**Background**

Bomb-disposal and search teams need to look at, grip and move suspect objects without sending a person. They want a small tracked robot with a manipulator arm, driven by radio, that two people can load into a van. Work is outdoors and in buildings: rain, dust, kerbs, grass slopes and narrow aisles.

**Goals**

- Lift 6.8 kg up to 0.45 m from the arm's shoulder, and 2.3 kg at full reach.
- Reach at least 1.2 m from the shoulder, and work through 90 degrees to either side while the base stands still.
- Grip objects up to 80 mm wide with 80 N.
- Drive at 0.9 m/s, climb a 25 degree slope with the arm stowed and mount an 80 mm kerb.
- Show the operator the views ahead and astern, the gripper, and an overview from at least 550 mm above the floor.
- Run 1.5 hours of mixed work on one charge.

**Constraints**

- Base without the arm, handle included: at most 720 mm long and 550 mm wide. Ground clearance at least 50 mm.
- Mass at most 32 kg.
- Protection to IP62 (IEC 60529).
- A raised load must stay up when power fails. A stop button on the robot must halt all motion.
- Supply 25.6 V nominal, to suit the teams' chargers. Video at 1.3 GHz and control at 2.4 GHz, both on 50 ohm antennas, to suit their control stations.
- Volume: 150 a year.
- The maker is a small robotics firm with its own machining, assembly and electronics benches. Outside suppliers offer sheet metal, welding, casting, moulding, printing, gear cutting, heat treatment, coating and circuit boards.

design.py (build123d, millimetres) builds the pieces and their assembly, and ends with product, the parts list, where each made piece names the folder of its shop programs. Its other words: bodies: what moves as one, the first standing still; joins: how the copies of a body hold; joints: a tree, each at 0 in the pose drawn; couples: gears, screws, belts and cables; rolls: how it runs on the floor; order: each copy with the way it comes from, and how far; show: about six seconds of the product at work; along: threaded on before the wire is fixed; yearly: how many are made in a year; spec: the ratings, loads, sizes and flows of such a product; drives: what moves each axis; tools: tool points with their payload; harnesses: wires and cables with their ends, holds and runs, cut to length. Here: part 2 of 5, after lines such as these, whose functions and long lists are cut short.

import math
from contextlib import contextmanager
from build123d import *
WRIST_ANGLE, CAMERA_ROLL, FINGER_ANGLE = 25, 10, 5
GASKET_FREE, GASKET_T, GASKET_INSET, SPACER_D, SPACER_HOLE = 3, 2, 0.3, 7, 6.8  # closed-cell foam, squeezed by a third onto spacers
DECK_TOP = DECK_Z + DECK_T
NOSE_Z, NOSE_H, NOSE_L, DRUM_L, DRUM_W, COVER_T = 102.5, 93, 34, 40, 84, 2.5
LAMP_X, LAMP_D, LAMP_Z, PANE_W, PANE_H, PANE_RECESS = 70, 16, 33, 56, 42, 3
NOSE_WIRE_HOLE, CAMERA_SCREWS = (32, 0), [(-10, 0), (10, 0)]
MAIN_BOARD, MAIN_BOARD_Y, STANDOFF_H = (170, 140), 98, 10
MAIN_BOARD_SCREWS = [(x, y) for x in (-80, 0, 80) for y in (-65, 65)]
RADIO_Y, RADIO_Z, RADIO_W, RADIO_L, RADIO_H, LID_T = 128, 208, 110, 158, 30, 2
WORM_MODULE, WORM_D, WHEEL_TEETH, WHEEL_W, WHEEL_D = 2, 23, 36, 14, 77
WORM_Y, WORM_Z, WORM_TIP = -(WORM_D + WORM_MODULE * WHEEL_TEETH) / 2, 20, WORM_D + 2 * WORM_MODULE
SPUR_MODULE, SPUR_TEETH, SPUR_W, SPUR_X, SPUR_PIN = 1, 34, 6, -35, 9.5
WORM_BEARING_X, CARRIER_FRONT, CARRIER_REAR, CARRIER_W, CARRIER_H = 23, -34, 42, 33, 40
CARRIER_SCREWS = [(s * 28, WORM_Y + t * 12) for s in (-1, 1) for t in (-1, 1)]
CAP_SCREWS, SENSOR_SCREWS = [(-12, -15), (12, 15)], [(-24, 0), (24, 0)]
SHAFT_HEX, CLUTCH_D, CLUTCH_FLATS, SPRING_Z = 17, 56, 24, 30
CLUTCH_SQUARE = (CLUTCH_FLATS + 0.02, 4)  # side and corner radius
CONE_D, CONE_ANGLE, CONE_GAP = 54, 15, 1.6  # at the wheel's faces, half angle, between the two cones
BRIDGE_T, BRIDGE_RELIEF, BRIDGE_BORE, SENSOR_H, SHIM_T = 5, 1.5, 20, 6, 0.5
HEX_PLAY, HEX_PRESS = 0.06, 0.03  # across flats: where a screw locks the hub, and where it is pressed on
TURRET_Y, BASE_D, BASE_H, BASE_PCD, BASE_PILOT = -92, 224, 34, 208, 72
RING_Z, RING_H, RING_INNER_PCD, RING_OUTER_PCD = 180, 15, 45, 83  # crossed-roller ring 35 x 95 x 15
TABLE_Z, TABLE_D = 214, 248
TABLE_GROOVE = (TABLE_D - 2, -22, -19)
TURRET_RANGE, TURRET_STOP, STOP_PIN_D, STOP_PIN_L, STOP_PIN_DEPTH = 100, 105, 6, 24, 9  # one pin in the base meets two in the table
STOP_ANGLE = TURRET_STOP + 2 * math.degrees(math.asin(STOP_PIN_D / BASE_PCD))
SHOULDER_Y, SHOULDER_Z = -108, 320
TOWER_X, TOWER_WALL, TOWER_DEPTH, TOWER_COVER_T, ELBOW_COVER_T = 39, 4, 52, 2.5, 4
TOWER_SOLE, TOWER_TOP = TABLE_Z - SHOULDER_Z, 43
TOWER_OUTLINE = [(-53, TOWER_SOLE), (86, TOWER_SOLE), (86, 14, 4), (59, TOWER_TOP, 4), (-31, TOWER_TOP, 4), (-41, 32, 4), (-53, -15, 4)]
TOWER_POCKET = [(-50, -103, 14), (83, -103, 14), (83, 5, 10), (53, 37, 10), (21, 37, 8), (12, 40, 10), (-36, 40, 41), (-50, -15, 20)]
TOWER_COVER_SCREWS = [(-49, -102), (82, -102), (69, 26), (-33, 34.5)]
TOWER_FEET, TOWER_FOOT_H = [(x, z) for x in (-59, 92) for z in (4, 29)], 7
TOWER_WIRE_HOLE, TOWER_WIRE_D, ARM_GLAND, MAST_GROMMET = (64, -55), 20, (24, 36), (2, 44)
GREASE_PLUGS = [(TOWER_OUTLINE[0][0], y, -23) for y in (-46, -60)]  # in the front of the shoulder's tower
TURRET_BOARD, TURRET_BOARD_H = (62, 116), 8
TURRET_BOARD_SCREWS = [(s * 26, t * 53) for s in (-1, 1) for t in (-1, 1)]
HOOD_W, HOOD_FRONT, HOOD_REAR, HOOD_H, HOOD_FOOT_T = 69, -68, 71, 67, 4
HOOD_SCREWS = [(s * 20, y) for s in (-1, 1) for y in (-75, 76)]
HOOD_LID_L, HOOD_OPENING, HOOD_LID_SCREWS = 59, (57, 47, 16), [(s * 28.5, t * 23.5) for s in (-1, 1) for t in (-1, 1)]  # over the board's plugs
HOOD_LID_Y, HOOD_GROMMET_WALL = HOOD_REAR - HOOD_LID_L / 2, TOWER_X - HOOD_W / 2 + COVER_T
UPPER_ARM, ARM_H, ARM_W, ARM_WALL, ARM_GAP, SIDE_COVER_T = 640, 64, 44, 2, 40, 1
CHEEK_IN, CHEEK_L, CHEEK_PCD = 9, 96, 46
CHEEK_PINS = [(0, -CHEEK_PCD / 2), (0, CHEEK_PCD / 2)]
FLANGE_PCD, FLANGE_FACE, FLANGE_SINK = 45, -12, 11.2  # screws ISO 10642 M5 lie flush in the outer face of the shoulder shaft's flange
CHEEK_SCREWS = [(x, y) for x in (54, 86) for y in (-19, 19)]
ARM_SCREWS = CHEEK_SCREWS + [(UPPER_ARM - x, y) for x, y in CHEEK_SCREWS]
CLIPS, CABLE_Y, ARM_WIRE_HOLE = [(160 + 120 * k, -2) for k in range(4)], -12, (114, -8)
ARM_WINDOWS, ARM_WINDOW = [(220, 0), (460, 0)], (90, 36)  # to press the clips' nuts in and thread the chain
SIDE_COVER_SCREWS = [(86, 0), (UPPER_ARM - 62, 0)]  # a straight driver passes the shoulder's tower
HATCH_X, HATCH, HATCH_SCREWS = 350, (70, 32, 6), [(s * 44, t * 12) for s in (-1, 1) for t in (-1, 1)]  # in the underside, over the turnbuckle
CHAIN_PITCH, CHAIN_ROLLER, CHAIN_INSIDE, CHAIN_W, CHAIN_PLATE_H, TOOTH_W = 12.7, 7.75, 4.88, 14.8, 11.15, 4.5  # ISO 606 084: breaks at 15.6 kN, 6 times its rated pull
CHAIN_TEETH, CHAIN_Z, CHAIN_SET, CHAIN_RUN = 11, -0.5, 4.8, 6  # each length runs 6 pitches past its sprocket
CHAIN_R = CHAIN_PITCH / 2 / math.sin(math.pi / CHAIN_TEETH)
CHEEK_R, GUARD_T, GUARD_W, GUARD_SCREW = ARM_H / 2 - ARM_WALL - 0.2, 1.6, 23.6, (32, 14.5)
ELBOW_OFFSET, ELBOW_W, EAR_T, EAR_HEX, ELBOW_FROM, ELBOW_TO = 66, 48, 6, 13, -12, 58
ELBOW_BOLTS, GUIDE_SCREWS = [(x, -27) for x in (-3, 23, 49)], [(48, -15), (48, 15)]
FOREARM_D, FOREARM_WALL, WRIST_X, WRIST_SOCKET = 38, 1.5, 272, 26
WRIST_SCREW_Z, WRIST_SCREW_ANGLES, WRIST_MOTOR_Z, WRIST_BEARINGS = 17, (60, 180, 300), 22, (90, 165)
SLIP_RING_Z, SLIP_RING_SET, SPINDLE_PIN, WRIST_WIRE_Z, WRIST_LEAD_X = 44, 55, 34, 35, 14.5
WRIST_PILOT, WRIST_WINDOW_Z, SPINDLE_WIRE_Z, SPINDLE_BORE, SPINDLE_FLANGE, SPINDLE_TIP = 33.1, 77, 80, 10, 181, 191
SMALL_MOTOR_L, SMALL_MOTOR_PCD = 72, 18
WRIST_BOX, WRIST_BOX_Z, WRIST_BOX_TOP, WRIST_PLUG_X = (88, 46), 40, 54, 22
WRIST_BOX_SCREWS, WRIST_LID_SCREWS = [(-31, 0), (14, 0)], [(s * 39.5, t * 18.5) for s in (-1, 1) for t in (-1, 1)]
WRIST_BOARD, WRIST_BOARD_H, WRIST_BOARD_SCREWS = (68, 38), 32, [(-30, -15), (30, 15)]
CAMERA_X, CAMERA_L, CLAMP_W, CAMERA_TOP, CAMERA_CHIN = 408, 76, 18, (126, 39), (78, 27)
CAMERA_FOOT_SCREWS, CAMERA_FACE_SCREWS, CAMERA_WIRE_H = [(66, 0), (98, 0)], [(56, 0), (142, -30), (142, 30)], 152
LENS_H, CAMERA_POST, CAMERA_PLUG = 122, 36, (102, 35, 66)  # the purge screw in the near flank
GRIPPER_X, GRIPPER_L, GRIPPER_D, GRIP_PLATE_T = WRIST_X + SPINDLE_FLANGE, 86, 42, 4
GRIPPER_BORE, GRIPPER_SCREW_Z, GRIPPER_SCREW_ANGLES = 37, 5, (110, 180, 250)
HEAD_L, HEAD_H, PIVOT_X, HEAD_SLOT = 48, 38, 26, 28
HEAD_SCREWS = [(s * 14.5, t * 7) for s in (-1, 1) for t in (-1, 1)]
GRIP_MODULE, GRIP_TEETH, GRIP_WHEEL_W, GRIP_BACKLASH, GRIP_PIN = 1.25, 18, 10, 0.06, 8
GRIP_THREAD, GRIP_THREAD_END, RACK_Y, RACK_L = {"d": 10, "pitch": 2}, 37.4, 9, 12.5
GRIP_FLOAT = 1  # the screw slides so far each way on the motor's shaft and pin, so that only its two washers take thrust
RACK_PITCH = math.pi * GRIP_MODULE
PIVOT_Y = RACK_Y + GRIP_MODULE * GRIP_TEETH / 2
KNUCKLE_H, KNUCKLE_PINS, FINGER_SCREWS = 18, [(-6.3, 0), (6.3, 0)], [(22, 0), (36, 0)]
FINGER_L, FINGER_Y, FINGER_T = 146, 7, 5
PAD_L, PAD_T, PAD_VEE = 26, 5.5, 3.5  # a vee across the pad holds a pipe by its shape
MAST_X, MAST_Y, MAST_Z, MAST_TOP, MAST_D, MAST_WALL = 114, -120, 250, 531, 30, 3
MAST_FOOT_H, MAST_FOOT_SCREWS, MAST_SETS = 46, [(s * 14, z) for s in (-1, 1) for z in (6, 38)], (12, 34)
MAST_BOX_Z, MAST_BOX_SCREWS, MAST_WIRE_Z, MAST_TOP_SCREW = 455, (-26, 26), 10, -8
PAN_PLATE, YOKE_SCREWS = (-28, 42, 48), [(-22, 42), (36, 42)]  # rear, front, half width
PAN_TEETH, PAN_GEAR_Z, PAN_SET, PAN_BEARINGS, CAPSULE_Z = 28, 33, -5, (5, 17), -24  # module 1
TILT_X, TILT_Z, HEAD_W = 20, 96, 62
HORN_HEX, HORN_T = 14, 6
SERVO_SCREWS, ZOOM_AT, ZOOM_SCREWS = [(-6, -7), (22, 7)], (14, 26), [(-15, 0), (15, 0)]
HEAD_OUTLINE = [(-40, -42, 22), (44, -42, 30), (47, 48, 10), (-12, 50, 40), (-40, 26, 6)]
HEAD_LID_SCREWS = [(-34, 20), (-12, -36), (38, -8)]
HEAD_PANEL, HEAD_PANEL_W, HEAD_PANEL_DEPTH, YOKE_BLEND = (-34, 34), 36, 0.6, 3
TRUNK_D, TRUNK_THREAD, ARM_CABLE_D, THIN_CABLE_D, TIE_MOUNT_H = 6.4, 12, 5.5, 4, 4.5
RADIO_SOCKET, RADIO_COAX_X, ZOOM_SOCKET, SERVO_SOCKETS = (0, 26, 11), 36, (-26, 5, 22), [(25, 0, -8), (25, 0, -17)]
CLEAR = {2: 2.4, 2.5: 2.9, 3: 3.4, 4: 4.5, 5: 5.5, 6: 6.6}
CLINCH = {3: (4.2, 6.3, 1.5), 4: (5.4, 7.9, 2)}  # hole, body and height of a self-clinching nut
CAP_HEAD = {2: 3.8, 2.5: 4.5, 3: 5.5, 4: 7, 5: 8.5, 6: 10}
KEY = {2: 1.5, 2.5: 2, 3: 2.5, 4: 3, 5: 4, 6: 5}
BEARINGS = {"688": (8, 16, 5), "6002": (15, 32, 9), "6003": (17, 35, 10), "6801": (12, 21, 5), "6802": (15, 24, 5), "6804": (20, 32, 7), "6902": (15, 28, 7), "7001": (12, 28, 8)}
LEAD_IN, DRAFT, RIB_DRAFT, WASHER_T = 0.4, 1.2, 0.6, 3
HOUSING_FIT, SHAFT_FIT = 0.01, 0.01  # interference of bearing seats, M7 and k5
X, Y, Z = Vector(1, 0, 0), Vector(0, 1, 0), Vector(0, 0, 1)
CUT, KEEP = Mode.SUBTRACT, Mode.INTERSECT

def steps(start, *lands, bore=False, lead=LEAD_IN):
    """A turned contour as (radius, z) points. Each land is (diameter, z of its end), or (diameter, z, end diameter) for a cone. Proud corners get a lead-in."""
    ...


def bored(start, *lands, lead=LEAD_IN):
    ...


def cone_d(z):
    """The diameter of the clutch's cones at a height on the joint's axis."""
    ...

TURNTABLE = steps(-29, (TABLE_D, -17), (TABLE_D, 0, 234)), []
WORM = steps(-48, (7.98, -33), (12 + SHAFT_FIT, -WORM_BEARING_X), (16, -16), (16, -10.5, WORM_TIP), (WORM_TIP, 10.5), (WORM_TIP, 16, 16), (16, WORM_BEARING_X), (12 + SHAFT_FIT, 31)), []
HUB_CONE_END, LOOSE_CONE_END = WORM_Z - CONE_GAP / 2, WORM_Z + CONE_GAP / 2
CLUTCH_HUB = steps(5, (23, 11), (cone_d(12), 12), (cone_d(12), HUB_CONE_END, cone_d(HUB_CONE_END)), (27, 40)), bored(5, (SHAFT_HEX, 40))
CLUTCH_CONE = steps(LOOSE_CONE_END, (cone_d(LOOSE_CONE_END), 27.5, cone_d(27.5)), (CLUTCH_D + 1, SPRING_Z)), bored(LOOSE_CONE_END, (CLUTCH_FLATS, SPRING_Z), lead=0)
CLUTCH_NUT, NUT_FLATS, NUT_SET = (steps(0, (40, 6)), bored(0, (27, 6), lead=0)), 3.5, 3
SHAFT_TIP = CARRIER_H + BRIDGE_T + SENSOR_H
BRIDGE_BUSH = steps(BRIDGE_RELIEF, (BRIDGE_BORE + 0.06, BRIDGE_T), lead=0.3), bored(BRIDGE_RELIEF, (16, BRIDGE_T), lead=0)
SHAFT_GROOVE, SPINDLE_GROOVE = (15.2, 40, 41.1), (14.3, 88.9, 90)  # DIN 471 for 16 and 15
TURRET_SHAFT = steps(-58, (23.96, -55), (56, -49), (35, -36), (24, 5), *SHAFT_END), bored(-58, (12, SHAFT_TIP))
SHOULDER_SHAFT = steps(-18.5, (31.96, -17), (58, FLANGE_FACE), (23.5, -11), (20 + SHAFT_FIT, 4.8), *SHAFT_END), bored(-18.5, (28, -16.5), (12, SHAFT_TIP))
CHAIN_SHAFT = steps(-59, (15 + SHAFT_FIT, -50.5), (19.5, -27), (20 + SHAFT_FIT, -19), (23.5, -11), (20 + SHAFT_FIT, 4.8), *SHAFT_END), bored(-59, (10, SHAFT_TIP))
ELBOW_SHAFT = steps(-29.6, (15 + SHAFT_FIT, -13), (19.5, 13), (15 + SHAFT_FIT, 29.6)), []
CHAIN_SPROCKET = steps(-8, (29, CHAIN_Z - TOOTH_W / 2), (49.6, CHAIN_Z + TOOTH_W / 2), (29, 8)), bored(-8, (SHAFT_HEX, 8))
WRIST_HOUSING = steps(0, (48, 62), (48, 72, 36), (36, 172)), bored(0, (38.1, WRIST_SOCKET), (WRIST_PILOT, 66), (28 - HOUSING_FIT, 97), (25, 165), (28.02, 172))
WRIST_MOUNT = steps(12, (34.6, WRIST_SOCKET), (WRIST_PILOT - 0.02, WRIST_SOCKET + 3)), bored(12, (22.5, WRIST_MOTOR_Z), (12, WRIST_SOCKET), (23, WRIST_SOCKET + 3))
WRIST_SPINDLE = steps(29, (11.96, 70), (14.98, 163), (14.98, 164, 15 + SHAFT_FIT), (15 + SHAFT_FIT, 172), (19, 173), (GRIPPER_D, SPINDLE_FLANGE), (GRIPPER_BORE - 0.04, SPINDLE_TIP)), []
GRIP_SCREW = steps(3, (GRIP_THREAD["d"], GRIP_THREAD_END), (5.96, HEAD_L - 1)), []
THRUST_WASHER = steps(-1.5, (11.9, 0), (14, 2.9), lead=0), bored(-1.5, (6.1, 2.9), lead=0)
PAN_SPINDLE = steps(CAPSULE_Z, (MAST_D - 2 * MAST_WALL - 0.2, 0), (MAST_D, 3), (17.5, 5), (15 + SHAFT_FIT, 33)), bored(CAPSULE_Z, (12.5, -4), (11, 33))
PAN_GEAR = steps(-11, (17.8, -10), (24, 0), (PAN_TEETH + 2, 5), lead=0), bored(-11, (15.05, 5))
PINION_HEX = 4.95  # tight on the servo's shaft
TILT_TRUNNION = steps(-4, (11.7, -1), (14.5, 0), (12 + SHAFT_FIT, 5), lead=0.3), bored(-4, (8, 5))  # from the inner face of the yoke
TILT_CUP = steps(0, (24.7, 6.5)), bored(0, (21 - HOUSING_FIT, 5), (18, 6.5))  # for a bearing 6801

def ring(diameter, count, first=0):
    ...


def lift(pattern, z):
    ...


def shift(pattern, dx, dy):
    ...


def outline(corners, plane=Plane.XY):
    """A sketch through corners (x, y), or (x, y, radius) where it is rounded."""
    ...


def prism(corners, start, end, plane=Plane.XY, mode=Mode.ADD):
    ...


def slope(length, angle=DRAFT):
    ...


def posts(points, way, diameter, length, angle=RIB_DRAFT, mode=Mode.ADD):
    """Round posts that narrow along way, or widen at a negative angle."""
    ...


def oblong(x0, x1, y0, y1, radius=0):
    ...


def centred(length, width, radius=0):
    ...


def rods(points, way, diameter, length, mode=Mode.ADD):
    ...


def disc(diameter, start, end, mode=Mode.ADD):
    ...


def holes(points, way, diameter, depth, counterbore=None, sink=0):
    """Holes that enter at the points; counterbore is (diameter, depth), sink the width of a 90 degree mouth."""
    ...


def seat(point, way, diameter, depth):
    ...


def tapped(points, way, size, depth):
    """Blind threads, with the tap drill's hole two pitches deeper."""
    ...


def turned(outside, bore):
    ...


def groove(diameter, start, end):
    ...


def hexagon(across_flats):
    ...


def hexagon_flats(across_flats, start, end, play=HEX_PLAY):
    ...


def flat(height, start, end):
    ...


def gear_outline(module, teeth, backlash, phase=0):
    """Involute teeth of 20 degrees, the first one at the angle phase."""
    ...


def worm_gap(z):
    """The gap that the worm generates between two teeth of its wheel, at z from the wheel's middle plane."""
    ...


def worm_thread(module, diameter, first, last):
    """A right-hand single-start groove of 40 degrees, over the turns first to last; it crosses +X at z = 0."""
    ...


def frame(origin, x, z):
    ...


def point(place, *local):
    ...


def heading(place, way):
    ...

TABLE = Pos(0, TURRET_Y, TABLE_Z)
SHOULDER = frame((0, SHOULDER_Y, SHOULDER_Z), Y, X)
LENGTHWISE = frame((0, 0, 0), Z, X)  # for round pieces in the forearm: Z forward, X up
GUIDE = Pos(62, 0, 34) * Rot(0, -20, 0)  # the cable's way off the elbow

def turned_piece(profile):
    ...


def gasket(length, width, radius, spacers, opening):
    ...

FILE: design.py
def make_worm_cap():
    with BuildPart() as cap:
        prism(centred(CARRIER_W, CARRIER_H - 1, 4), 0, 4)
        disc(27.94, 31 + SHIM_T - CARRIER_REAR, 0)
        disc(22, 31 + SHIM_T - CARRIER_REAR, 0, CUT)
        holes(lift(CAP_SCREWS, 0), Z, CLEAR[3], 4)
    return cap.part


def make_sensor_bridge():
    with BuildPart() as bridge:
        prism([(-34, WORM_Y - 18, 4), (34, WORM_Y - 18, 4), (34, 4, 8), (14, 22, 8), (-14, 22, 8), (-34, 4, 8)], 0, BRIDGE_T)
        prism(oblong(-19, 19, WORM_Y - 10, -26, 4), 0, BRIDGE_T, mode=CUT)
        prism(oblong(-40, 40, -25, 30), 0, BRIDGE_RELIEF, mode=CUT)
        seat((0, 0, BRIDGE_T), -Z, BRIDGE_BORE, BRIDGE_T)
        holes(lift(CARRIER_SCREWS, BRIDGE_T), -Z, CLEAR[4], BRIDGE_T, sink=2.25)
        holes(lift(SENSOR_SCREWS, 0), Z, 3, BRIDGE_T)
    return bridge.part


def make_bridge_bush():  # carries the shaft on the far side of the wheel
    return turned_piece(BRIDGE_BUSH)


def make_worm():
    with BuildPart() as worm:
        turned(*WORM)
        worm_thread(WORM_MODULE, WORM_D, -3, 3)
        holes([(4, 0, SPUR_X - SPUR_PIN)], -X, 3, 8)
    return worm.part


def make_worm_wheel():  # throated, so that it meets the worm along a line: 390 MPa at the shoulder's rated torque
    with BuildPart() as gap:
        loft([worm_gap(k * (WHEEL_W / 2 + 0.2) / 3) for k in range(-3, 4)])
    with BuildPart() as wheel:
        revolve(outline([(CONE_D / 2, -WHEEL_W / 2), (WHEEL_D / 2, -WHEEL_W / 2), (WHEEL_D / 2, WHEEL_W / 2), (CONE_D / 2, WHEEL_W / 2), (cone_d(WORM_Z) / 2, 0)], Plane.XZ), Axis.Z)
        Torus(-WORM_Y, WORM_D / 2 - WORM_MODULE, mode=CUT)
        with PolarLocations(0, WHEEL_TEETH, 180 / WHEEL_TEETH):
            add(gap.part, mode=CUT)
    return wheel.part


def make_spur_gear():
    with BuildPart() as gear:
        extrude(gear_outline(SPUR_MODULE, SPUR_TEETH, 0.08), SPUR_W, dir=Z)
        disc(18, SPUR_W, 13)
        seat((0, 0, 0), Z, 8, 13)
        seat((0, 0, 13), -Z, 8, 13)
        holes([(9, 0, SPUR_PIN)], -X, 3, 18)
    return gear.part


def make_clutch_hub():
    with BuildPart() as hub:
        turned(*CLUTCH_HUB)
        prism(hexagon(SHAFT_HEX), 5, 40, mode=CUT)
        with BuildSketch(Plane.XY.offset(HUB_CONE_END)):
            Circle(20)
            Rectangle(CLUTCH_FLATS - HEX_PLAY, CLUTCH_FLATS - HEX_PLAY, mode=CUT)
        extrude(amount=40 - HUB_CONE_END, mode=CUT)
    return hub.part


def make_clutch_cone():  # slides on the hub's flats
    with BuildPart() as cone:
        turned(*CLUTCH_CONE)
        prism(centred(CLUTCH_SQUARE[0], *CLUTCH_SQUARE), LOOSE_CONE_END, SPRING_Z, mode=CUT)
    return cone.part


def make_clutch_nut():
    with BuildPart() as nut:
        turned(*CLUTCH_NUT)
        hexagon_flats(36, 6 - NUT_FLATS, 6)
        holes([(20, 0, NUT_SET)], -X, 3, 8)
    return nut.part


def joint_shaft(profile):
    turned(*profile)
    hexagon_flats(SHAFT_HEX, 4.8, 40, -HEX_PRESS)
    groove(*SHAFT_GROOVE)
    flat(7.3, CARRIER_H + BRIDGE_T - 0.3, SHAFT_TIP)


def make_turret_shaft():
    with BuildPart() as shaft:
        joint_shaft(TURRET_SHAFT)
        holes(lift(ring(RING_INNER_PCD, 8), -55), Z, CLEAR[4], 6)
    return shaft.part


def make_shoulder_shaft():
    with BuildPart() as shaft:
        joint_shaft(SHOULDER_SHAFT)
        holes(lift(ring(FLANGE_PCD, 6), FLANGE_FACE), -Z, CLEAR[5], 5, sink=(FLANGE_SINK - CLEAR[5]) / 2)
        holes(lift(CHEEK_PINS, -17), Z, 6, 5)
    return shaft.part


def make_chain_shaft():
    with BuildPart() as shaft:
        joint_shaft(CHAIN_SHAFT)
        hexagon_flats(SHAFT_HEX, -50.5, -27)
    return shaft.part


# ================================================================ turret
BASE_STOP, TABLE_STOPS = ring(BASE_PCD, 1, 90), [p for s in (-1, 1) for p in ring(BASE_PCD, 1, 90 + s * STOP_ANGLE)]


def make_turret_base():
    ring_seat = RING_Z - DECK_TOP
    with BuildPart() as base:
        disc(BASE_D, 0, BASE_H)
        with BuildSketch() as hollow:
            Circle(BASE_D / 2 - 3)
            with Locations(*ring(BASE_PCD + 4, 6, 30)):
                Circle(9, mode=CUT)
            fillet([v for v in hollow.vertices() if math.hypot(v.X, v.Y) > BASE_D / 2 - 3.01 and abs(v.Y) > 1], 9)
        extrude(amount=BASE_H - 3, mode=CUT)
        disc(100, ring_seat - 7, BASE_H)
        disc(BASE_PILOT - 0.2, -3, BASE_H)
        disc(BASE_PILOT - 6, -3, BASE_H, CUT)
        seat((0, 0, BASE_H), -Z, 95, BASE_H - ring_seat)
        holes(lift(ring(RING_OUTER_PCD, 8), ring_seat), -Z, 4, 7)
        tapped(lift(ring(BASE_PCD, 6, 30), 0), Z, 6, 15)
        holes(lift(BASE_STOP, BASE_H), -Z, STOP_PIN_D, STOP_PIN_DEPTH)
    return base.part


def make_turntable():
    feet = [(s * (TOWER_X + z), SHOULDER_Y - TURRET_Y + x) for x, z in TOWER_FEET for s in (-1, 1)]
    with BuildPart() as table:
        turned(*TURNTABLE)
        groove(*TABLE_GROOVE)
        disc(TABLE_D - 6, -29, -16, CUT)
        disc(TABLE_D - 19, -16, -11, CUT)
        with BuildSketch(Plane.XY.offset(-11)) as pockets:  # ribs under the towers' feet
            Circle(TABLE_D / 2 - 9.5)
            Rectangle(58, 58, mode=CUT)
            Rectangle(10, TABLE_D, mode=CUT)
            with Locations(*{(0, y) for _, y in feet}):
                Rectangle(TABLE_D, 12, mode=CUT)
            with Locations((-26, 0), (26, 0)):
                Rectangle(6, 150, mode=CUT)
            with Locations(*TABLE_STOPS):
                Circle(13, mode=CUT)
            fillet([v for v in pockets.vertices() if abs(v.Y) > 1], 6.5)
        extrude(amount=8, mode=CUT)
        disc(56, -13, -11)
        seat((0, 0, -13), Z, 24, 3.5)
        holes([(0, 0, 0)], -Z, TRUNK_THREAD, 13)  # M12 x 1.5 for the trunk's bushing
        holes(lift(ring(RING_INNER_PCD, 8), 0), -Z, CLEAR[4], 13, counterbore=(8, 4.5))
        holes(lift(feet, 0), -Z, 5, 11)
        holes(lift(TABLE_STOPS, -11), Z, STOP_PIN_D, STOP_PIN_DEPTH)
        holes(lift(TURRET_BOARD_SCREWS + HOOD_SCREWS, 0), -Z, 3, 11)
    return table.part


def tower():
    with BuildPart() as part:
        prism(TOWER_OUTLINE, -TOWER_WALL, TOWER_DEPTH)
        prism(oblong(-65, 98, TOWER_SOLE, TOWER_SOLE + TOWER_FOOT_H), -TOWER_WALL, 37)
        prism(TOWER_POCKET, 0, TOWER_DEPTH, mode=CUT)
        disc(42, -11, 5)
        disc(29, -11, 5, CUT)
        seat((0, 0, -11), Z, 32 - HOUSING_FIT, 7)  # for bearings 6804
        seat((0, 0, 5), -Z, 32 - HOUSING_FIT, 7)
        holes(lift(CARRIER_SCREWS, -TOWER_WALL), Z, CLEAR[4], TOWER_WALL, sink=2.25)
        holes(lift([TOWER_WIRE_HOLE], -TOWER_WALL), Z, TOWER_WIRE_D, TOWER_WALL)
        holes([(x, TOWER_SOLE, z) for x, z in TOWER_FEET], Y, CLEAR[5], TOWER_FOOT_H)
        tapped(lift(TOWER_COVER_SCREWS, TOWER_DEPTH), -Z, 3, 7)
    return part.part


def make_shoulder_tower():
    with BuildPart() as part:
        mirror(tower(), Plane.XY)
        holes(GREASE_PLUGS, X, 3, 3)
    return part.part


def make_elbow_tower():
    with BuildPart() as part:
        add(tower())
        holes([(ARM_GLAND[0], TOWER_TOP, ARM_GLAND[1])], -Y, 12, 8)  # M12 x 1.5 for the gland
        holes([(MAST_GROMMET[0], TOWER_TOP, MAST_GROMMET[1])], -Y, 10, 8)
    return part.part


def tower_cover(side, thickness):
    prism(TOWER_OUTLINE, *sorted((0, side * thickness)))
    holes(lift(TOWER_COVER_SCREWS, 0), side * Z, CLEAR[3], thickness)


def make_shoulder_cover():
    with BuildPart() as cover:
        tower_cover(-1, TOWER_COVER_T)
        for y, x0, x1 in ((26, -24, 56), (8, -36, 76), (-10, -42, 78)):
            prism(oblong(x0, x1, y - 3, y + 3, 2.5), -TOWER_COVER_T - 2.5, 0)
        prism(oblong(2, 62, -76, -36, 6), -TOWER_COVER_T - 2.5, 0)
        holes([(CARRIER_REAR - 4, -56, 0)], -Z, 20, 5)  # inspection port
    return cover.part


def make_elbow_cover():  # carries the mast
    with BuildPart() as cover:
        tower_cover(1, ELBOW_COVER_T)
        holes(lift(shift(MAST_FOOT_SCREWS, MAST_Y - SHOULDER_Y, MAST_Z - SHOULDER_Z), 0), Z, CLEAR[4], ELBOW_COVER_T)
    return cover.part


def make_board_tray():
    with BuildPart() as tray:
        prism(centred(60, 118, 3), 0, 2)
        rods(lift(TURRET_BOARD_SCREWS, 0), Z, 7.5, TURRET_BOARD_H)
        holes(lift(TURRET_BOARD_SCREWS, 0), Z, CLEAR[3], TURRET_BOARD_H)
        disc(22, 0, 2, CUT)
    return tray.part


def make_board_hood():  # a closed box on a gasket; its feet set the squeeze
    half, inside = HOOD_W / 2, HOOD_W / 2 - COVER_T
    lid_screws = shift(HOOD_LID_SCREWS, 0, HOOD_LID_Y)
    with BuildPart() as hood:
        prism([(HOOD_FRONT, GASKET_T), (HOOD_REAR, GASKET_T), (HOOD_REAR, HOOD_H), (-20, HOOD_H, 3), (-33.7, 41), (HOOD_FRONT, 30, 3)], -half, half, Plane.YZ)
        prism([(-62, 31), (-40, 38), (-40.6, 40), (-62.6, 33)], -24, 24, Plane.YZ)  # raised field for the rating plate
        for wall, out in ((HOOD_FRONT, -1), (HOOD_REAR, 1)):
            prism([(wall + out * y, z) for y, z in ((0, GASKET_T), (1, GASKET_T), (1, 0), (12, 0), (12, HOOD_FOOT_T), (1.5, HOOD_FOOT_T), (0, 9))], -half, half, Plane.YZ)
        prism([(HOOD_FRONT + COVER_T, 0), (HOOD_REAR - COVER_T, 0), (HOOD_REAR - COVER_T, HOOD_H - 3), (-18.7, HOOD_H - 3), (-32, 39), (HOOD_FRONT + COVER_T, 28)], -inside, inside, Plane.YZ, CUT)
        prism(shift(centred(*HOOD_OPENING), 0, HOOD_LID_Y), HOOD_H - 3, HOOD_H, mode=CUT)
        rods(lift(lid_screws, HOOD_H), -Z, 8.5, 12)
        holes(lift(lid_screws, HOOD_H), -Z, 2.3, 10)
        holes([point(TABLE.inverse() * SHOULDER, *TOWER_WIRE_HOLE, -half)], X, TOWER_WIRE_D, HOOD_W)
        holes(lift(HOOD_SCREWS, 0), Z, CLEAR[3], HOOD_FOOT_T)
    return hood.part


def make_hood_gasket():
    with BuildPart() as part:
        prism(oblong(-HOOD_W / 2, HOOD_W / 2, HOOD_FRONT, HOOD_REAR, 1), 0, GASKET_FREE)
        prism(centred(60.6, 118.6, 3), 0, GASKET_FREE, mode=CUT)
    return part.part


def make_hood_lid_gasket():
    return gasket(HOOD_W, HOOD_LID_L, 2, HOOD_LID_SCREWS, centred(*HOOD_OPENING))


def make_hood_lid():
    with BuildPart() as lid:
        prism(centred(HOOD_W, HOOD_LID_L, 2), 0, LID_T)
        holes(lift(HOOD_LID_SCREWS, 0), Z, 3.2, LID_T)
    return lid.part


def circuit_board(size, screws, hole, opening=None):
    with BuildPart() as board:
        prism(centred(*size), 0, 1.6)
        holes(lift(screws, 0), Z, hole, 1.6)
        if opening:
            holes([(*opening[:2], 0)], Z, opening[2], 1.6)
    return board.part


TURRET_BOARD_OPENING, WRIST_BOARD_OPENING = (0, 0, 14), (WRIST_WIRE_Z - WRIST_BOX_Z, 0, 10)


def make_main_board():
    return circuit_board(MAIN_BOARD, MAIN_BOARD_SCREWS, 3.2)


def make_turret_board():
    return circuit_board(TURRET_BOARD, TURRET_BOARD_SCREWS, 3.2, TURRET_BOARD_OPENING)


def make_wrist_board():
    return circuit_board(WRIST_BOARD, WRIST_BOARD_SCREWS, 2.7, WRIST_BOARD_OPENING)


# ================================================================ upper arm and elbow
HATCH_FACE = frame((HATCH_X, -ARM_H / 2, 0), X, -Y)


def make_upper_arm():
    with BuildPart() as tube:
        prism(centred(ARM_H, ARM_W, ARM_WALL), ARM_GAP, UPPER_ARM - ARM_GAP, Plane.YZ)
        prism(centred(ARM_H - 2 * ARM_WALL, ARM_W - 2 * ARM_WALL), ARM_GAP, UPPER_ARM - ARM_GAP, Plane.YZ, CUT)
        holes(lift(ARM_SCREWS, -ARM_W / 2), Z, CLEAR[4], ARM_W)
        holes(lift([ARM_WIRE_HOLE], -ARM_W / 2), Z, 10, ARM_W)
        holes(lift(CLIPS + SIDE_COVER_SCREWS, -ARM_W / 2), Z, CLINCH[3][0], ARM_WALL)
        with BuildSketch(Plane.XY.offset(-ARM_W / 2)):
            with Locations(*ARM_WINDOWS):
                SlotOverall(*ARM_WINDOW)
        extrude(amount=ARM_WALL, mode=CUT)
        prism(centred(*HATCH), -ARM_WALL, 0, Plane(HATCH_FACE), CUT)  # two open spanners swing 90 degrees here
        holes([point(HATCH_FACE, *p) for p in HATCH_SCREWS], Y, CLINCH[3][0], ARM_WALL)
    return tube.part


def make_chain_cover():  # it clears the heads of the cheeks' screws, and has screws of its own
    with BuildPart() as cover:
        prism(oblong(ARM_GAP, UPPER_ARM - ARM_GAP, ARM_WALL - ARM_H / 2, ARM_H / 2 - ARM_WALL, 3), 0, SIDE_COVER_T)
        for pattern, diameter in ((ARM_SCREWS, 8.5), (CLIPS + SIDE_COVER_SCREWS, CLEAR[3]), ([ARM_WIRE_HOLE], 10)):
            holes(lift(pattern, 0), Z, diameter, SIDE_COVER_T)
    return cover.part


def make_chain_hatch():
    with BuildPart() as hatch:
        prism(centred(100, ARM_W - 2 * ARM_WALL, 4), 0, SIDE_COVER_T)
        holes(lift(HATCH_SCREWS, 0), Z, CLEAR[3], SIDE_COVER_T)
    return hatch.part


def cheek(seat_depth):
    with BuildSketch(Plane.XY.offset(CHEEK_IN)) as sketch:
        Circle(CHEEK_R)
        Rectangle(CHEEK_L, 2 * CHEEK_R, align=(Align.MIN, Align.CENTER))
    extrude(sketch.sketch, ARM_W / 2 - CHEEK_IN)
    prism(oblong(ARM_GAP, CHEEK_L, -ARM_H, ARM_H), ARM_W / 2 - ARM_WALL, ARM_W / 2, mode=CUT)
    prism(oblong(ARM_GAP + 4, CHEEK_L + 10, -13, 13, 8), 0, ARM_W / 2, mode=CUT)
    prism(oblong(ARM_GAP, CHEEK_L, -ARM_H, ARM_H), CHEEK_IN, CHEEK_IN + 3, mode=CUT)
    disc(28, 0, ARM_W / 2, CUT)
    seat((0, 0, ARM_W / 2), -Z, 32 - HOUSING_FIT, seat_depth)  # for a bearing 6002 or 6804
    holes(lift(CHEEK_SCREWS, CHEEK_IN), Z, 4, ARM_W)
    for side in (-1, 1):
        tapped([(GUARD_SCREW[0], side * CHEEK_R, GUARD_SCREW[1])], -side * Y, 3, 6)


def make_arm_cheek():
    with BuildPart() as part:
        cheek(9)
        prism(oblong(21, ARM_GAP - 4, -20, 20, 6.5), CHEEK_IN, ARM_W / 2 - 3, mode=CUT)
    return part.part


def make_drive_cheek():
    with BuildPart() as part:
        cheek(10.5)
        holes(lift(ring(FLANGE_PCD, 6), CHEEK_IN), Z, 5, ARM_W)
        holes(lift(CHEEK_PINS, CHEEK_IN), Z, 6, ARM_W)
    return part.part


GUARD_SCREWS = [(GUARD_SCREW[0], -CHEEK_R - GUARD_T, s * GUARD_SCREW[1]) for s in (-1, 1)]


def make_chain_guard():  # shuts the gap between two cheeks; it hugs their rims, and is screwed on from below
    outer = CHEEK_R + GUARD_T
    with BuildPart() as guard:
        with BuildSketch():
            for radius, mode in ((outer, Mode.ADD), (CHEEK_R, CUT)):
                Circle(radius, mode=mode)
                Rectangle(ARM_GAP - 0.2, 2 * radius, align=(Align.MIN, Align.CENTER), mode=mode)
        extrude(amount=GUARD_W / 2, both=True)
        prism(shift(centred(11, 2 * GUARD_SCREW[1] + 9, 4), GUARD_SCREW[0], 0), CHEEK_R, outer, Plane.XZ)
        holes(GUARD_SCREWS, Y, CLEAR[3], GUARD_T)
    return guard.part

def make_chain_sprocket():
    with BuildPart() as sprocket:
        turned(*CHAIN_SPROCKET)
        with BuildSketch():
            with PolarLocations(CHAIN_R, CHAIN_TEETH, 90):
                Circle(CHAIN_ROLLER / 2 + 0.1)
                Polygon((-1.9, -3.45), (5, -7.45), (5, 7.45), (-1.9, 3.45), align=None)
        extrude(amount=8, both=True, mode=CUT)
        prism(hexagon(SHAFT_HEX), -8, 8, mode=CUT)
        holes([(14.5, 0, CHAIN_SET)], -X, 4, 9)
    return sprocket.part


def make_elbow_shaft():
    with BuildPart() as shaft:
        turned(*ELBOW_SHAFT)
        hexagon_flats(SHAFT_HEX, -13, 13)
        for side in (-1, 1):
            hexagon_flats(EAR_HEX, *sorted((side * ELBOW_W / 2, side * 30)), -HEX_PRESS)
            tapped([(0, 0, side * 29.6)], -side * Z, 6, 15)
    return shaft.part


def make_elbow_ear():
    bolts = [(-x, ELBOW_OFFSET + z) for x, z in ELBOW_BOLTS]
    with BuildPart() as ear:
        prism([(24, -24, 23), (24, 20, 30), (-ELBOW_FROM, 58, 5), (-ELBOW_TO, 58, 5), (-ELBOW_TO, 34, 5), (-24, 20, 12), (-24, -24, 23)], 0, EAR_T)
        prism(hexagon(EAR_HEX), 0, EAR_T, mode=CUT)
        holes(lift(bolts, 0), Z, CLEAR[5], EAR_T)
    return ear.part


def make_elbow_clamp():
    half = ELBOW_W / 2
    with BuildPart() as clamp:
        prism([(-half, -34), (half, -34), (half, 22, 3), (-half, 22, 3)], ELBOW_FROM, ELBOW_TO, Plane.YZ)
        seat((ELBOW_TO, 0, 0), -X, FOREARM_D, ELBOW_TO - ELBOW_FROM)
        prism(oblong(ELBOW_FROM, ELBOW_TO, -2.5, 2.5), -34, 0, mode=CUT)
        holes([(x, -half, z) for x, z in ELBOW_BOLTS], Y, CLEAR[5], ELBOW_W)
        tapped(lift(GUIDE_SCREWS, 22), -Z, 3, 6)
    return clamp.part


def make_cable_guide():
    with BuildPart() as guide:
        prism(oblong(42, ELBOW_TO, -19, 19, 4), 22, 29)
        prism([(44, 24), (ELBOW_TO, 24), (88, 40), (61, 37), (44, 29)], -5.5, 5.5, Plane.XZ)
        for start, length, diameter in ((0, 72, 12), (16, 40, 15), (60, 12, 16)):
            rods([point(GUIDE, start, 0)], heading(GUIDE, X), diameter, length)
        holes([point(GUIDE, 0, 0)], heading(GUIDE, X), ARM_CABLE_D, 72)
        prism([point(GUIDE, x, 0, z)[::2] for x, z, _ in oblong(-24, 1, -3, 16)], -3, 3, Plane.XZ, CUT)
        holes([point(GUIDE, 6, 0)], heading(GUIDE, X), 7.5, 60)
        holes(lift(GUIDE_SCREWS, 22), Z, CLEAR[3], 7)
    return guide.part


# ================================================================ forearm and wrist
def radial(diameter, z, angles):
    """Points on a round face, each with its way outward."""
    return [((x, y, z), Vector(x, y).normalized()) for angle in angles for x, y in ring(diameter, 1, angle)]


def make_forearm():
    with BuildPart() as tube:
        disc(FOREARM_D, ELBOW_FROM - WRIST_X, WRIST_SOCKET)
        disc(FOREARM_D - 2 * FOREARM_WALL, ELBOW_FROM - WRIST_X, WRIST_SOCKET, CUT)
        for at, out in radial(FOREARM_D, WRIST_SCREW_Z, WRIST_SCREW_ANGLES):
            holes([at], -out, CLEAR[4], 4)
    return tube.part


def make_wrist_mount():  # its spigot centres the motor on the spindle's bearings
    with BuildPart() as mount:
        turned(*WRIST_MOUNT)
        holes(lift(ring(SMALL_MOTOR_PCD, 3, 60), WRIST_SOCKET), -Z, CLEAR[2], 4)
        prism(oblong(WRIST_LEAD_X - 2, FOREARM_D, -2.5, 2.5, 2.2), 12, WRIST_SOCKET + 3, mode=CUT)  # the motor's leads pass here
        for at, out in radial(35, WRIST_SCREW_Z, WRIST_SCREW_ANGLES):
            holes([at], -out, 4, 8)
    return mount.part


def make_wrist_housing():
    with BuildPart() as housing:
        turned(*WRIST_HOUSING)
        for at, out in radial(48, WRIST_SCREW_Z, WRIST_SCREW_ANGLES):
            holes([at], -out, CLEAR[4], 8)
        holes([(24, 0, WRIST_WIRE_Z)], -X, 12, 12)
        holes([(24, 0, WRIST_WINDOW_Z)], -X, 9, 13)  # to lead the slip ring's wires into the spindle
        holes([(24, 0, WRIST_BOX_Z + x) for x, _ in WRIST_BOX_SCREWS], -X, 3, 10)
        holes([(-24, 0, SLIP_RING_SET)], X, 4, 10)
    return housing.part


def make_wrist_spindle():
    with BuildPart() as spindle:
        turned(*WRIST_SPINDLE)
        groove(*SPINDLE_GROOVE)
        seat((0, 0, 29), Z, 6, 12)
        posts([(0, 0, 41)], Z, 5.8, 1.7, 59, CUT)
        holes([(0, 0, SPINDLE_TIP)], -Z, SPINDLE_BORE, SPINDLE_TIP - SPINDLE_WIRE_Z + 5, counterbore=(25, 14))
        posts([(0, 0, SPINDLE_WIRE_Z - 5)], -Z, SPINDLE_BORE, 2.9, 59, CUT)
        holes([(8, 0, SPINDLE_WIRE_Z)], -X, 8, 8)  # the gripper's leads enter here
        holes([(6, 0, SPINDLE_PIN)], -X, 2.5, 12)
        prism(oblong(-8, -5.2, -6, 6), 29, 68, mode=CUT)  # drives the slip ring
        for at, out in radial(GRIPPER_BORE, SPINDLE_FLANGE + GRIPPER_SCREW_Z, GRIPPER_SCREW_ANGLES):
            holes([at], -out, 4, 8)
    return spindle.part


def make_wrist_box():
    (length, width), saddle = WRIST_BOX, turned_piece(([(24, -10), *WRIST_HOUSING[0][2:]], []))
    with BuildPart() as box:
        prism(centred(length, width, 5), 12, WRIST_BOX_TOP)
        add(Pos(-WRIST_BOX_Z, 0) * LENGTHWISE * saddle, mode=CUT)
        holes([(WRIST_SCREW_Z - WRIST_BOX_Z, s * (width / 2 - 2), 12) for s in (-1, 1)], Z, 10, 5)
        prism(centred(length - 5, width - 5, 3), 27, WRIST_BOX_TOP, mode=CUT)
        rods(lift(WRIST_LID_SCREWS, 27), Z, 7, WRIST_BOX_TOP - 27)
        rods(lift(WRIST_BOARD_SCREWS, 27), Z, 6, WRIST_BOARD_H - 27)
        rods(lift(WRIST_BOX_SCREWS, 27), Z, 7, 1)
        holes(lift(WRIST_LID_SCREWS, WRIST_BOX_TOP), -Z, 2.3, 9)
        holes(lift(WRIST_BOARD_SCREWS, WRIST_BOARD_H), -Z, 1.7, 7)
        holes(lift(WRIST_BOX_SCREWS, 28), -Z, CLEAR[3], 7)
        holes([(WRIST_WIRE_Z - WRIST_BOX_Z, 0, 27)], -Z, 12, 6)
    return box.part


def make_wrist_lid():
    with BuildPart() as lid:
        prism(centred(*WRIST_BOX, 5), 0, 3)
        chamfer(lid.edges().group_by(Axis.Z)[-1], 1)
        holes(lift(WRIST_LID_SCREWS, 0), Z, 3.2, 3)
        holes([(WRIST_PLUG_X, 0, 0)], Z, 16.3, 3)
    return lid.part


def make_camera_clamp():
    with BuildPart() as clamp:
        with BuildSketch() as sketch:
            Circle(22)
            with Locations((36, 0)):
                RectangleRounded(136, 22, 3)
            fillet([v for v in sketch.vertices() if abs(math.hypot(v.X, v.Y) - 22) < 0.01], 5)
            Circle(18, mode=CUT)
            with Locations((-25, 0)):
                Rectangle(20, 5, mode=CUT)
        extrude(amount=-CLAMP_W)
        prism(oblong(73, 110, -12, 12), -CLAMP_W, -6, mode=CUT)  # a tongue behind the camera
        prism(oblong(24, 59, -8, 8, 4.5), -CLAMP_W, -3, mode=CUT)
        holes(lift(CAMERA_FOOT_SCREWS, -CLAMP_W), Z, 3.2, CLAMP_W, counterbore=(6.5, 14))
        holes([(-26, 11, -CLAMP_W / 2)], -Y, 4, 22, counterbore=(CLEAR[4], 11))
    return clamp.part


def teardrop(inset):
    """The forearm camera's outline; X is up."""
    (top, big), (chin, small) = CAMERA_TOP, CAMERA_CHIN
    lean = math.asin((big - small) / (top - chin))
    flank = [(x - (r - inset) * math.sin(lean), (r - inset) * math.cos(lean)) for x, r in (CAMERA_TOP, CAMERA_CHIN)]
    with BuildSketch() as sketch:
        with BuildLine():
            for (x, y), crown in zip(flank, (top + big - inset, chin - small + inset)):
                ThreePointArc((x, y), (crown, 0), (x, -y))
            for side in (-1, 1):
                Line(*[(x, side * y) for x, y in flank])
        make_face()
    return sketch.sketch


def make_camera_shell():
    with BuildPart() as shell:
        extrude(teardrop(0), CAMERA_L, dir=Z)
        fillet(shell.edges().group_by(Axis.Z)[0], 4)
        extrude(Pos(0, 0, 3) * teardrop(COVER_T), CAMERA_L, dir=Z, mode=CUT)
        rods(lift(CAMERA_FACE_SCREWS, 3), Z, 9, CAMERA_L - 3)
        rods(lift(CAMERA_FOOT_SCREWS, 3), Z, 8, 9)
        prism(oblong(CAMERA_FACE_SCREWS[0][0], LENS_H + 10, -2, 2), 3, 11)
        rods(lift(shift(CAMERA_SCREWS, LENS_H, 0), 3), Z, 8, CAMERA_POST - 3)
        rods([CAMERA_PLUG], -Y, 8, 9)
        holes([CAMERA_PLUG], -Y, 2.3, 9)
        holes(lift(CAMERA_FACE_SCREWS, CAMERA_L), -Z, 2.3, 10)
        holes(lift(CAMERA_FOOT_SCREWS, 0), Z, 2.3, 10)
        holes(lift(shift(CAMERA_SCREWS, LENS_H, 0), 0), Z, CLEAR[3], CAMERA_POST)
        holes([(CAMERA_WIRE_H, 0, 0)], Z, 10, 3)
    return shell.part


def make_camera_face():
    with BuildPart() as face:
        extrude(teardrop(0), 6, dir=Z)
        fillet(face.edges().group_by(Axis.Z)[-1], 2)
        holes(lift(CAMERA_FACE_SCREWS, 6), -Z, 3.2, 6, counterbore=(6, 3))
        holes([(LENS_H, 0, 6)], -Z, 20, 6, counterbore=(28.5, 3))
        holes([(CAMERA_CHIN[0] + 6, 0, 6)], -Z, LAMP_D + 0.2, 6, counterbore=(22, 2))
    return face.part


def make_lens_window():
    with BuildPart() as window:
        disc(28, 0, 2)
    return window.part


# ================================================================ gripper
def make_gripper_housing():
    with BuildPart() as housing:
        disc(GRIPPER_D, 0, GRIPPER_L)
        prism([(2.5, -20.8), (38, -16, 3), (38, 16, 3), (2.5, 20.8)], 0, 58)  # pad for a tool
        disc(24, 0, GRIPPER_L, CUT)
        seat((0, 0, 0), Z, GRIPPER_BORE, GRIPPER_L - 12)
        prism(oblong(22, 34.5, -13, 13, 5.5), 0, 45, mode=CUT)
        for at, out in radial(GRIPPER_D, GRIPPER_SCREW_Z, GRIPPER_SCREW_ANGLES):
            holes([at], -out, CLEAR[4], 4)
        tapped(lift(HEAD_SCREWS, GRIPPER_L), -Z, 3, 8)
    return housing.part


def make_gripper_plate():
    with BuildPart() as plate:
        disc(GRIPPER_D, 0, GRIP_PLATE_T)
        disc(12, 0, GRIP_PLATE_T, CUT)
        holes(lift(ring(SMALL_MOTOR_PCD, 3, 60), 0), Z, CLEAR[2], GRIP_PLATE_T)
        holes(lift(HEAD_SCREWS, 0), Z, CLEAR[3], GRIP_PLATE_T)
    return plate.part


def make_gripper_head():
    side = [(0, 20), (PIVOT_X - 10, 27, 6), (PIVOT_X + 8, 27, 6), (PIVOT_X + 12, 13.5, 6), (HEAD_L, 13.5, 1)]
    with BuildPart() as head:
        prism([(x, -y, *r) for x, y, *r in side] + side[::-1], -HEAD_H / 2, HEAD_H / 2)
        prism(shift(centred(HEAD_SLOT, KNUCKLE_H + 0.4, 2.6), PIVOT_X, 0), -30, 30, Plane.XZ, CUT)  # guides the rack; the knuckles fill its mouths
        holes([(0, 0, 0)], X, 23, 3)
        holes([(0, 0, 0)], X, 12, PIVOT_X - 10)
        holes([(HEAD_L, 0, 0)], -X, 8, 11)
        holes([(HEAD_L, y, z) for z, y in HEAD_SCREWS], -X, CLEAR[3], HEAD_L, counterbore=(6.2, 9))
        holes([(PIVOT_X, s * PIVOT_Y, HEAD_H / 2) for s in (-1, 1)], -Z, 6, HEAD_H, sink=LEAD_IN)
    return head.part


def make_gripper_screw():
    with BuildPart() as screw:
        turned(*GRIP_SCREW)
        seat((0, 0, 3), Z, 6, 9.5 + GRIP_FLOAT)
        with BuildSketch(Plane.YZ):
            with Locations((0, GRIP_PIN)):
                SlotCenterToCenter(2 * GRIP_FLOAT, 2.7, rotation=90)
        extrude(amount=GRIP_THREAD["d"], both=True, mode=CUT)
    return screw.part


def rack_blank():
    with BuildPart() as blank:
        Box(RACK_L, 2 * (RACK_Y + GRIP_MODULE), KNUCKLE_H + 0.3)
    return blank.part


def make_gripper_rack():  # the screw's nut, with teeth on both sides
    half = lambda depth: (RACK_PITCH / 2 + GRIP_BACKLASH) / 2 - slope(depth, 20)
    gap = [(side * half(depth), RACK_Y - depth) for side in (-1, 1) for depth in (-GRIP_MODULE, 1.25 * GRIP_MODULE)[::side]]
    with BuildPart() as rack:
        add(rack_blank())
        for side in (-1, 1):
            for k in range(4):
                prism([(x + (k - 1.5) * RACK_PITCH, side * y) for x, y in gap], -KNUCKLE_H, KNUCKLE_H, mode=CUT)
        holes([(-RACK_L / 2, 0, 0)], X, GRIP_THREAD["d"], RACK_L)
    return rack.part


def make_thrust_washer():  # keeps the thrust of opening off the motor
    return turned_piece(THRUST_WASHER)


def make_finger_wheel():
    with BuildPart() as wheel:
        extrude(gear_outline(GRIP_MODULE, GRIP_TEETH, GRIP_BACKLASH, -90 - FINGER_ANGLE), GRIP_WHEEL_W / 2, both=True)
        holes([(0, 0, -GRIP_WHEEL_W / 2)], Z, 6.05, GRIP_WHEEL_W)
        holes(lift(KNUCKLE_PINS, -GRIP_WHEEL_W / 2), Z, 3, GRIP_WHEEL_W)
    return wheel.part


def make_knuckle():
    with BuildPart() as knuckle:
        prism([(-11.5, -8, 7), (10.5, -8, 4), (12.5, -1, 4.5), (42, -1, 1), (42, FINGER_Y), (-11.5, FINGER_Y, 6)], -KNUCKLE_H / 2, KNUCKLE_H / 2)
        prism(oblong(-12, 13.5, -10, 10), -GRIP_WHEEL_W / 2 - 0.05, GRIP_WHEEL_W / 2 + 0.05, mode=CUT)
        holes([(0, 0, -KNUCKLE_H / 2)], Z, 6.2, KNUCKLE_H)
        holes(lift(KNUCKLE_PINS, -KNUCKLE_H / 2), Z, 3, KNUCKLE_H)
        holes([(x, FINGER_Y, 0) for x, _ in FINGER_SCREWS], -Y, 4, 9)
    return knuckle.part


def make_finger():
    with BuildPart() as finger:
        prism([(15, -9, 3), (62, -9, 20), (82, -18, 8), (FINGER_L, -18, 3), (FINGER_L, 16), (FINGER_L + 2, 54, 1.5), (FINGER_L - 3, 54, 1.5), (FINGER_L - 22, 18, 5), (82, 18, 8), (62, 9, 20), (15, 9, 3)], 0, FINGER_T)
        for x in (88, 108):
            prism(oblong(x - 6, x + 8, -9, 9, 3), 0, FINGER_T, mode=CUT)
        holes(lift(FINGER_SCREWS, 0), Z, CLEAR[4], FINGER_T)
    return finger.part


def make_finger_pad():
    with BuildPart() as pad:
        half = [(PAD_L / 2, 0), (PAD_L / 2 - 0.2, PAD_T), (PAD_L / 2 - 2, PAD_T)]
        prism(half + [(0, PAD_T - PAD_VEE, 3)] + [(-x, z) for x, z in half[::-1]], -16, 16, Plane.XZ)
    return pad.part


# ================================================================ mast
def make_mast():
    length = MAST_TOP - MAST_Z
    with BuildPart() as mast:
        disc(MAST_D, 0, length)
        disc(MAST_D - 2 * MAST_WALL, 0, length, CUT)
        holes([(0, -MAST_D / 2, length + MAST_TOP_SCREW)], Y, CLEAR[4], MAST_D)
        holes([(-MAST_D / 2, 0, MAST_BOX_Z - MAST_Z + MAST_WIRE_Z)], X, 12, 8)
        holes([(-MAST_D / 2, 0, MAST_BOX_Z - MAST_Z + z) for z in MAST_BOX_SCREWS], X, 3, 4)
    return mast.part


def make_mast_foot():
    back = TOWER_X + TOWER_DEPTH + ELBOW_COVER_T - MAST_X
    with BuildPart() as foot:
        prism([(back, -19), (21, -19, 17), (21, 19, 17), (back, 19)], -3, MAST_FOOT_H)
        seat((0, 0, MAST_FOOT_H), -Z, MAST_D + 0.1, MAST_FOOT_H)
        tapped([(back, y, z) for y, z in MAST_FOOT_SCREWS], X, 4, 7.2)
        holes([(21, 0, z) for z in MAST_SETS], -X, 4, 8)
    return foot.part


def make_mast_box():
    cable_x = TOWER_X + MAST_GROMMET[1] - MAST_X
    with BuildPart() as box:
        prism(oblong(-44, -6, -15, 15), -35, 35)
        fillet(box.edges().filter_by(lambda e: e.center().X < -7), 4)
        prism(oblong(-41.5, 0, -11, 11, 2), -32, 32, mode=CUT)
        for z in MAST_BOX_SCREWS:
            prism(oblong(-19, -6, -12, 12), z - 6, z + 6)
        disc(MAST_D, -35, 35, CUT)
        holes([(-44, 0, z) for z in MAST_BOX_SCREWS], X, CLEAR[3], 32, counterbore=(6.5, 25))
        holes([(cable_x, 0, -35)], Z, 10, 3)
    return box.part


def make_pan_spindle():
    with BuildPart() as spindle:
        turned(*PAN_SPINDLE)
        holes([(0, -MAST_D / 2, MAST_TOP_SCREW)], Y, 4, MAST_D)
    return spindle.part


def make_pan_plate():
    rear, front, half = PAN_PLATE
    with BuildPart() as plate:
        prism(oblong(rear, front, -half, half, 6), 4, 8)
        disc(31, 8, 22)
        disc(21, 4, 22, CUT)
        seat((0, 0, 4), Z, 24 - HOUSING_FIT, 6)  # for bearings 6802
        seat((0, 0, 22), -Z, 24 - HOUSING_FIT, 5)
        holes([(x, s * y, 4) for x, y in YOKE_SCREWS for s in (-1, 1)], Z, 3.2, 4)
        holes(lift(shift(SERVO_SCREWS, 0, -PAN_TEETH), 4), Z, CLEAR[2], 4)
    return plate.part


def make_pan_gear():
    with BuildPart() as gear:
        turned(*PAN_GEAR)
        extrude(gear_outline(1, PAN_TEETH, 0.1), 12, both=True, mode=KEEP)
        holes([(12, 0, PAN_SET)], -X, 4, 8)
    return gear.part


def make_pan_pinion():
    with BuildPart() as pinion:
        extrude(gear_outline(1, PAN_TEETH, 0.1), 5, dir=Z)
        prism(hexagon(PINION_HEX), 0, 5, mode=CUT)
    return pinion.part


def make_tilt_trunnion():
    return turned_piece(TILT_TRUNNION)


def make_tilt_cup():
    return turned_piece(TILT_CUP)


def make_tilt_horn():  # pressed on the servo's shaft and bonded into the yoke
    with BuildPart() as horn:
        prism(hexagon(HORN_HEX), 0, HORN_T)
        prism(hexagon(PINION_HEX), 0, HORN_T, mode=CUT)
    return horn.part


def yoke_half(side):
    """Half of the head's hollow base with one cheek, on the side of +Y or -Y."""
    rear, front, half = PAN_PLATE
    span = lambda a, b: sorted((-side * a, -side * b))
    cheek_outline = [(rear + 6, 20), (front - 6, 20), (front, 45), (TILT_X + 46, TILT_Z + 8, 30), (TILT_X + 24, TILT_Z + 44, 22), (TILT_X - 18, TILT_Z + 38, 26), (rear + 6, 45)]
    prism(cheek_outline, *span(HEAD_W / 2 + 1, half), Plane.XZ)
    fillet(edges().group_by(Axis.Y)[-1 if side > 0 else 0], YOKE_BLEND)
    prism(oblong(rear, front, -half, half, 6), 8, 45.5)
    prism(oblong(rear + COVER_T, front - COVER_T, COVER_T - half, half - COVER_T, 4), 8, 43, mode=CUT)
    prism([(rear + 11, 40), (front - 6, 40), (TILT_X + 38, TILT_Z + 6, 10), (TILT_X + 20, TILT_Z + 34, 10), (TILT_X - 14, TILT_Z + 30, 10)], *span(HEAD_W / 2 + 3.5, half - COVER_T), Plane.XZ, CUT)
    prism(oblong(-60, 60, *sorted((side * 0.1, -side * 60))), 0, 60, mode=CUT)
    rods([(x, side * y, 8) for x, y in YOKE_SCREWS], Z, 8.5, 14)
    holes([(x, side * y, 8) for x, y in YOKE_SCREWS], Z, 2.3, 10)


def make_drive_yoke():
    with BuildPart() as yoke:
        yoke_half(-1)
        rods([(TILT_X, -HEAD_W / 2 - 1, TILT_Z)], -Y, 23, 14)
        prism(shift(hexagon(HORN_HEX + 0.3), TILT_X, TILT_Z), HEAD_W / 2, HEAD_W / 2 + 1.3 + HORN_T, Plane.XZ, CUT)
    return yoke.part


def make_cable_yoke():
    with BuildPart() as yoke:
        yoke_half(1)
        rods([(TILT_X, HEAD_W / 2 + 1, TILT_Z)], Y, 31, 6.5)
        prism([(16, 44), (16, 37), (28, 37), (28, 44), (25, 44), (25, 40), (19, 40), (19, 44)], -12, -9.3, Plane.XZ)  # takes the cable's tie
        holes([(TILT_X, HEAD_W / 2 + 1, TILT_Z)], Y, 25, 6.5)
    return yoke.part


def make_head_shell():
    half = HEAD_W / 2
    zoom_screws = shift(ZOOM_SCREWS, *ZOOM_AT)
    with BuildSketch() as floor:
        add(outline(HEAD_OUTLINE))
        offset(amount=-HEAD_PANEL_DEPTH)
    with BuildSketch() as panel:  # sunk into the crown
        add(outline(oblong(*HEAD_PANEL, 20, 60)))
        add(floor.sketch, mode=CUT)
    with BuildPart() as shell:
        prism(HEAD_OUTLINE, 3 - half, half)
        fillet(shell.edges().group_by(Axis.Z)[-1], 2)
        with BuildSketch(Plane.XY.offset(3 - half)):
            add(outline(HEAD_OUTLINE))
            offset(amount=-COVER_T)
        extrude(amount=HEAD_W - 7, mode=CUT)
        extrude(panel.sketch, HEAD_PANEL_W / 2, both=True, mode=CUT)
        rods([(43.5, ZOOM_AT[1], 0)], X, 34, 6)
        holes([(49.5, ZOOM_AT[1], 0)], -X, 22, 8, counterbore=(28.5, 2.5))
        rods(lift(HEAD_LID_SCREWS, 3 - half), Z, 8.5, HEAD_W - 6)
        rods(lift(zoom_screws, 16), Z, 10, half - 17)
        holes(lift(HEAD_LID_SCREWS, 3 - half), Z, 2.3, 11)
        holes(lift(zoom_screws, half), -Z, CLEAR[3], half - 16, counterbore=(6.2, 11))
        holes([(-x, -y, half) for x, y in SERVO_SCREWS], -Z, CLEAR[2], 4, counterbore=(4.4, 2))
        disc(8, half - 4, half, CUT)
    return shell.part


def make_head_lid():
    half = HEAD_W / 2
    with BuildPart() as lid:
        prism(HEAD_OUTLINE, -half, 3 - half)
        fillet(lid.edges().group_by(Axis.Z)[0], 2)
        disc(12, -half, 3 - half, CUT)
        prism([(-17, 3 - half), (-14, 3 - half), (-14, -11.5), (-6, -11.5), (-6, -8.5), (-17, -8.5)], 1.3, 4.3, Plane.XZ)  # takes the cable's tie
        holes(lift(HEAD_LID_SCREWS, -half), Z, 3.2, 3, counterbore=(6, 1.8))
    return lid.part


# ================================================================ bought parts
def make_screw(kind, size, length):
    with BuildPart() as screw:
        tip = [(0, -length), (0.38 * size, -length), (size / 2, 0.12 * size - length)]
        if kind == "Cap":
            head, top = [(size / 2, 0), (CAP_HEAD[size] / 2, 0), (CAP_HEAD[size] / 2, 0.9 * size), (0.45 * CAP_HEAD[size], size)], size
        elif kind == "Button":
            head, top = [(size / 2, 0), (0.95 * size, 0), (0.95 * size, 0.1 * size), (0.72 * size, 0.4 * size), (0.42 * size, 0.55 * size)], 0.55 * size
        elif kind == "Tapping":
            head, top = [(size / 2, 0), (0.95 * size, 0), (0.95 * size, 0.48 * size), (0.62 * size, 0.83 * size)], 0.83 * size
        elif kind == "Countersunk":
            head, top = [(size / 2, -0.62 * size), (1.12 * size, 0)], 0
        else:
            head, top = [(size / 2, 0)], 0
        revolve(outline(tip + head + [(0, top)], Plane.XZ), Axis.Z)
        prism(hexagon(KEY[size] if kind == "Cap" else size * (0.5 if kind == "Set" else 0.62)), top - 0.45 * size, top, mode=CUT)
    return screw.part


def make_hex_screw(size, length, across_flats, height):
    with BuildPart() as screw:
        turned(steps(-length, (size, 0), lead=0), [])
        prism(hexagon(across_flats), 0, height)
    return screw.part


def make_sleeve(bore, diameter, length):
    with BuildPart() as sleeve:
        disc(diameter, 0, length)
        disc(bore, 0, length, CUT)
    return sleeve.part


def make_nut(size, across_flats, height):
    with BuildPart() as nut:
        prism(hexagon(across_flats), 0, height)
        disc(size, 0, height, CUT)
    return nut.part


def make_round(start, *lands, bore=0):
    with BuildPart() as part:
        turned(steps(start, *lands, lead=0.3), bored(start, (bore, lands[-1][1]), lead=0) if bore else [])
    return part.part


def make_bearing_ring(number, inner):
    bore, outside, width = BEARINGS[number]
    race = bore + 0.32 * (outside - bore)
    return make_sleeve(bore, race, width) if inner else make_sleeve(race + 0.1, outside, width)


def make_turret_ring(inner):
    with BuildPart() as part:
        if inner:
            add(make_sleeve(35, 64, RING_H))
            holes(lift(ring(RING_INNER_PCD, 8), 0), Z, 4, RING_H)
        else:
            add(make_sleeve(64.1, 95, RING_H))
            holes(lift(ring(RING_OUTER_PCD, 8), RING_H), -Z, CLEAR[4], RING_H, counterbore=(8, 5))
    return part.part


def make_gearmotor(diameter, length, pilot, shaft, screws, size):
    """The case of a gearmotor, behind its face at z = 0."""
    with BuildPart() as motor:
        turned(steps(-length, (diameter - 2, -0.42 * length), (diameter, 0), (pilot - 0.04, 2)), [])
        disc(shaft + 0.1, -10, 2, CUT)
        holes(lift(screws, 0), -Z, size, 2.5 * size)
    return motor.part


def make_small_motor():
    with BuildPart() as motor:
        add(make_gearmotor(22, SMALL_MOTOR_L, 12, 6, ring(SMALL_MOTOR_PCD, 3, 60), 2))
        prism(centred(3.4, 9), -SMALL_MOTOR_L, 3 - SMALL_MOTOR_L, mode=CUT)  # PicoBlade 6
    return motor.part


def make_motor_shaft(diameter, length, key=0, pin=0, pin_z=0):
    with BuildPart() as shaft:
        turned(steps(-10, (diameter - 0.02, length)), [])
        if key:
            prism(oblong(0, diameter / 2 + 1.5, 0.02 - key / 2, key / 2 - 0.02), 6, length - 2)
        else:
            holes([(diameter / 2, 0, pin_z)], -X, pin, diameter)
    return shaft.part


def make_servo():
    with BuildPart() as servo:
        prism(oblong(-9, 25, -10, 10, 2), -23, 0)
        disc(6.1, -6, 0, CUT)
        holes(lift(SERVO_SCREWS, 0), -Z, 2, 23)
        for x, _, z in SERVO_SOCKETS:
            prism(oblong(x - 3, x, -3.3, 3.3), z - 1.7, z + 1.7, mode=CUT)
    return servo.part


def make_servo_shaft():
    with BuildPart() as shaft:
        disc(6, -6, 2)
        prism(hexagon(5), 2, 11)
    return shaft.part
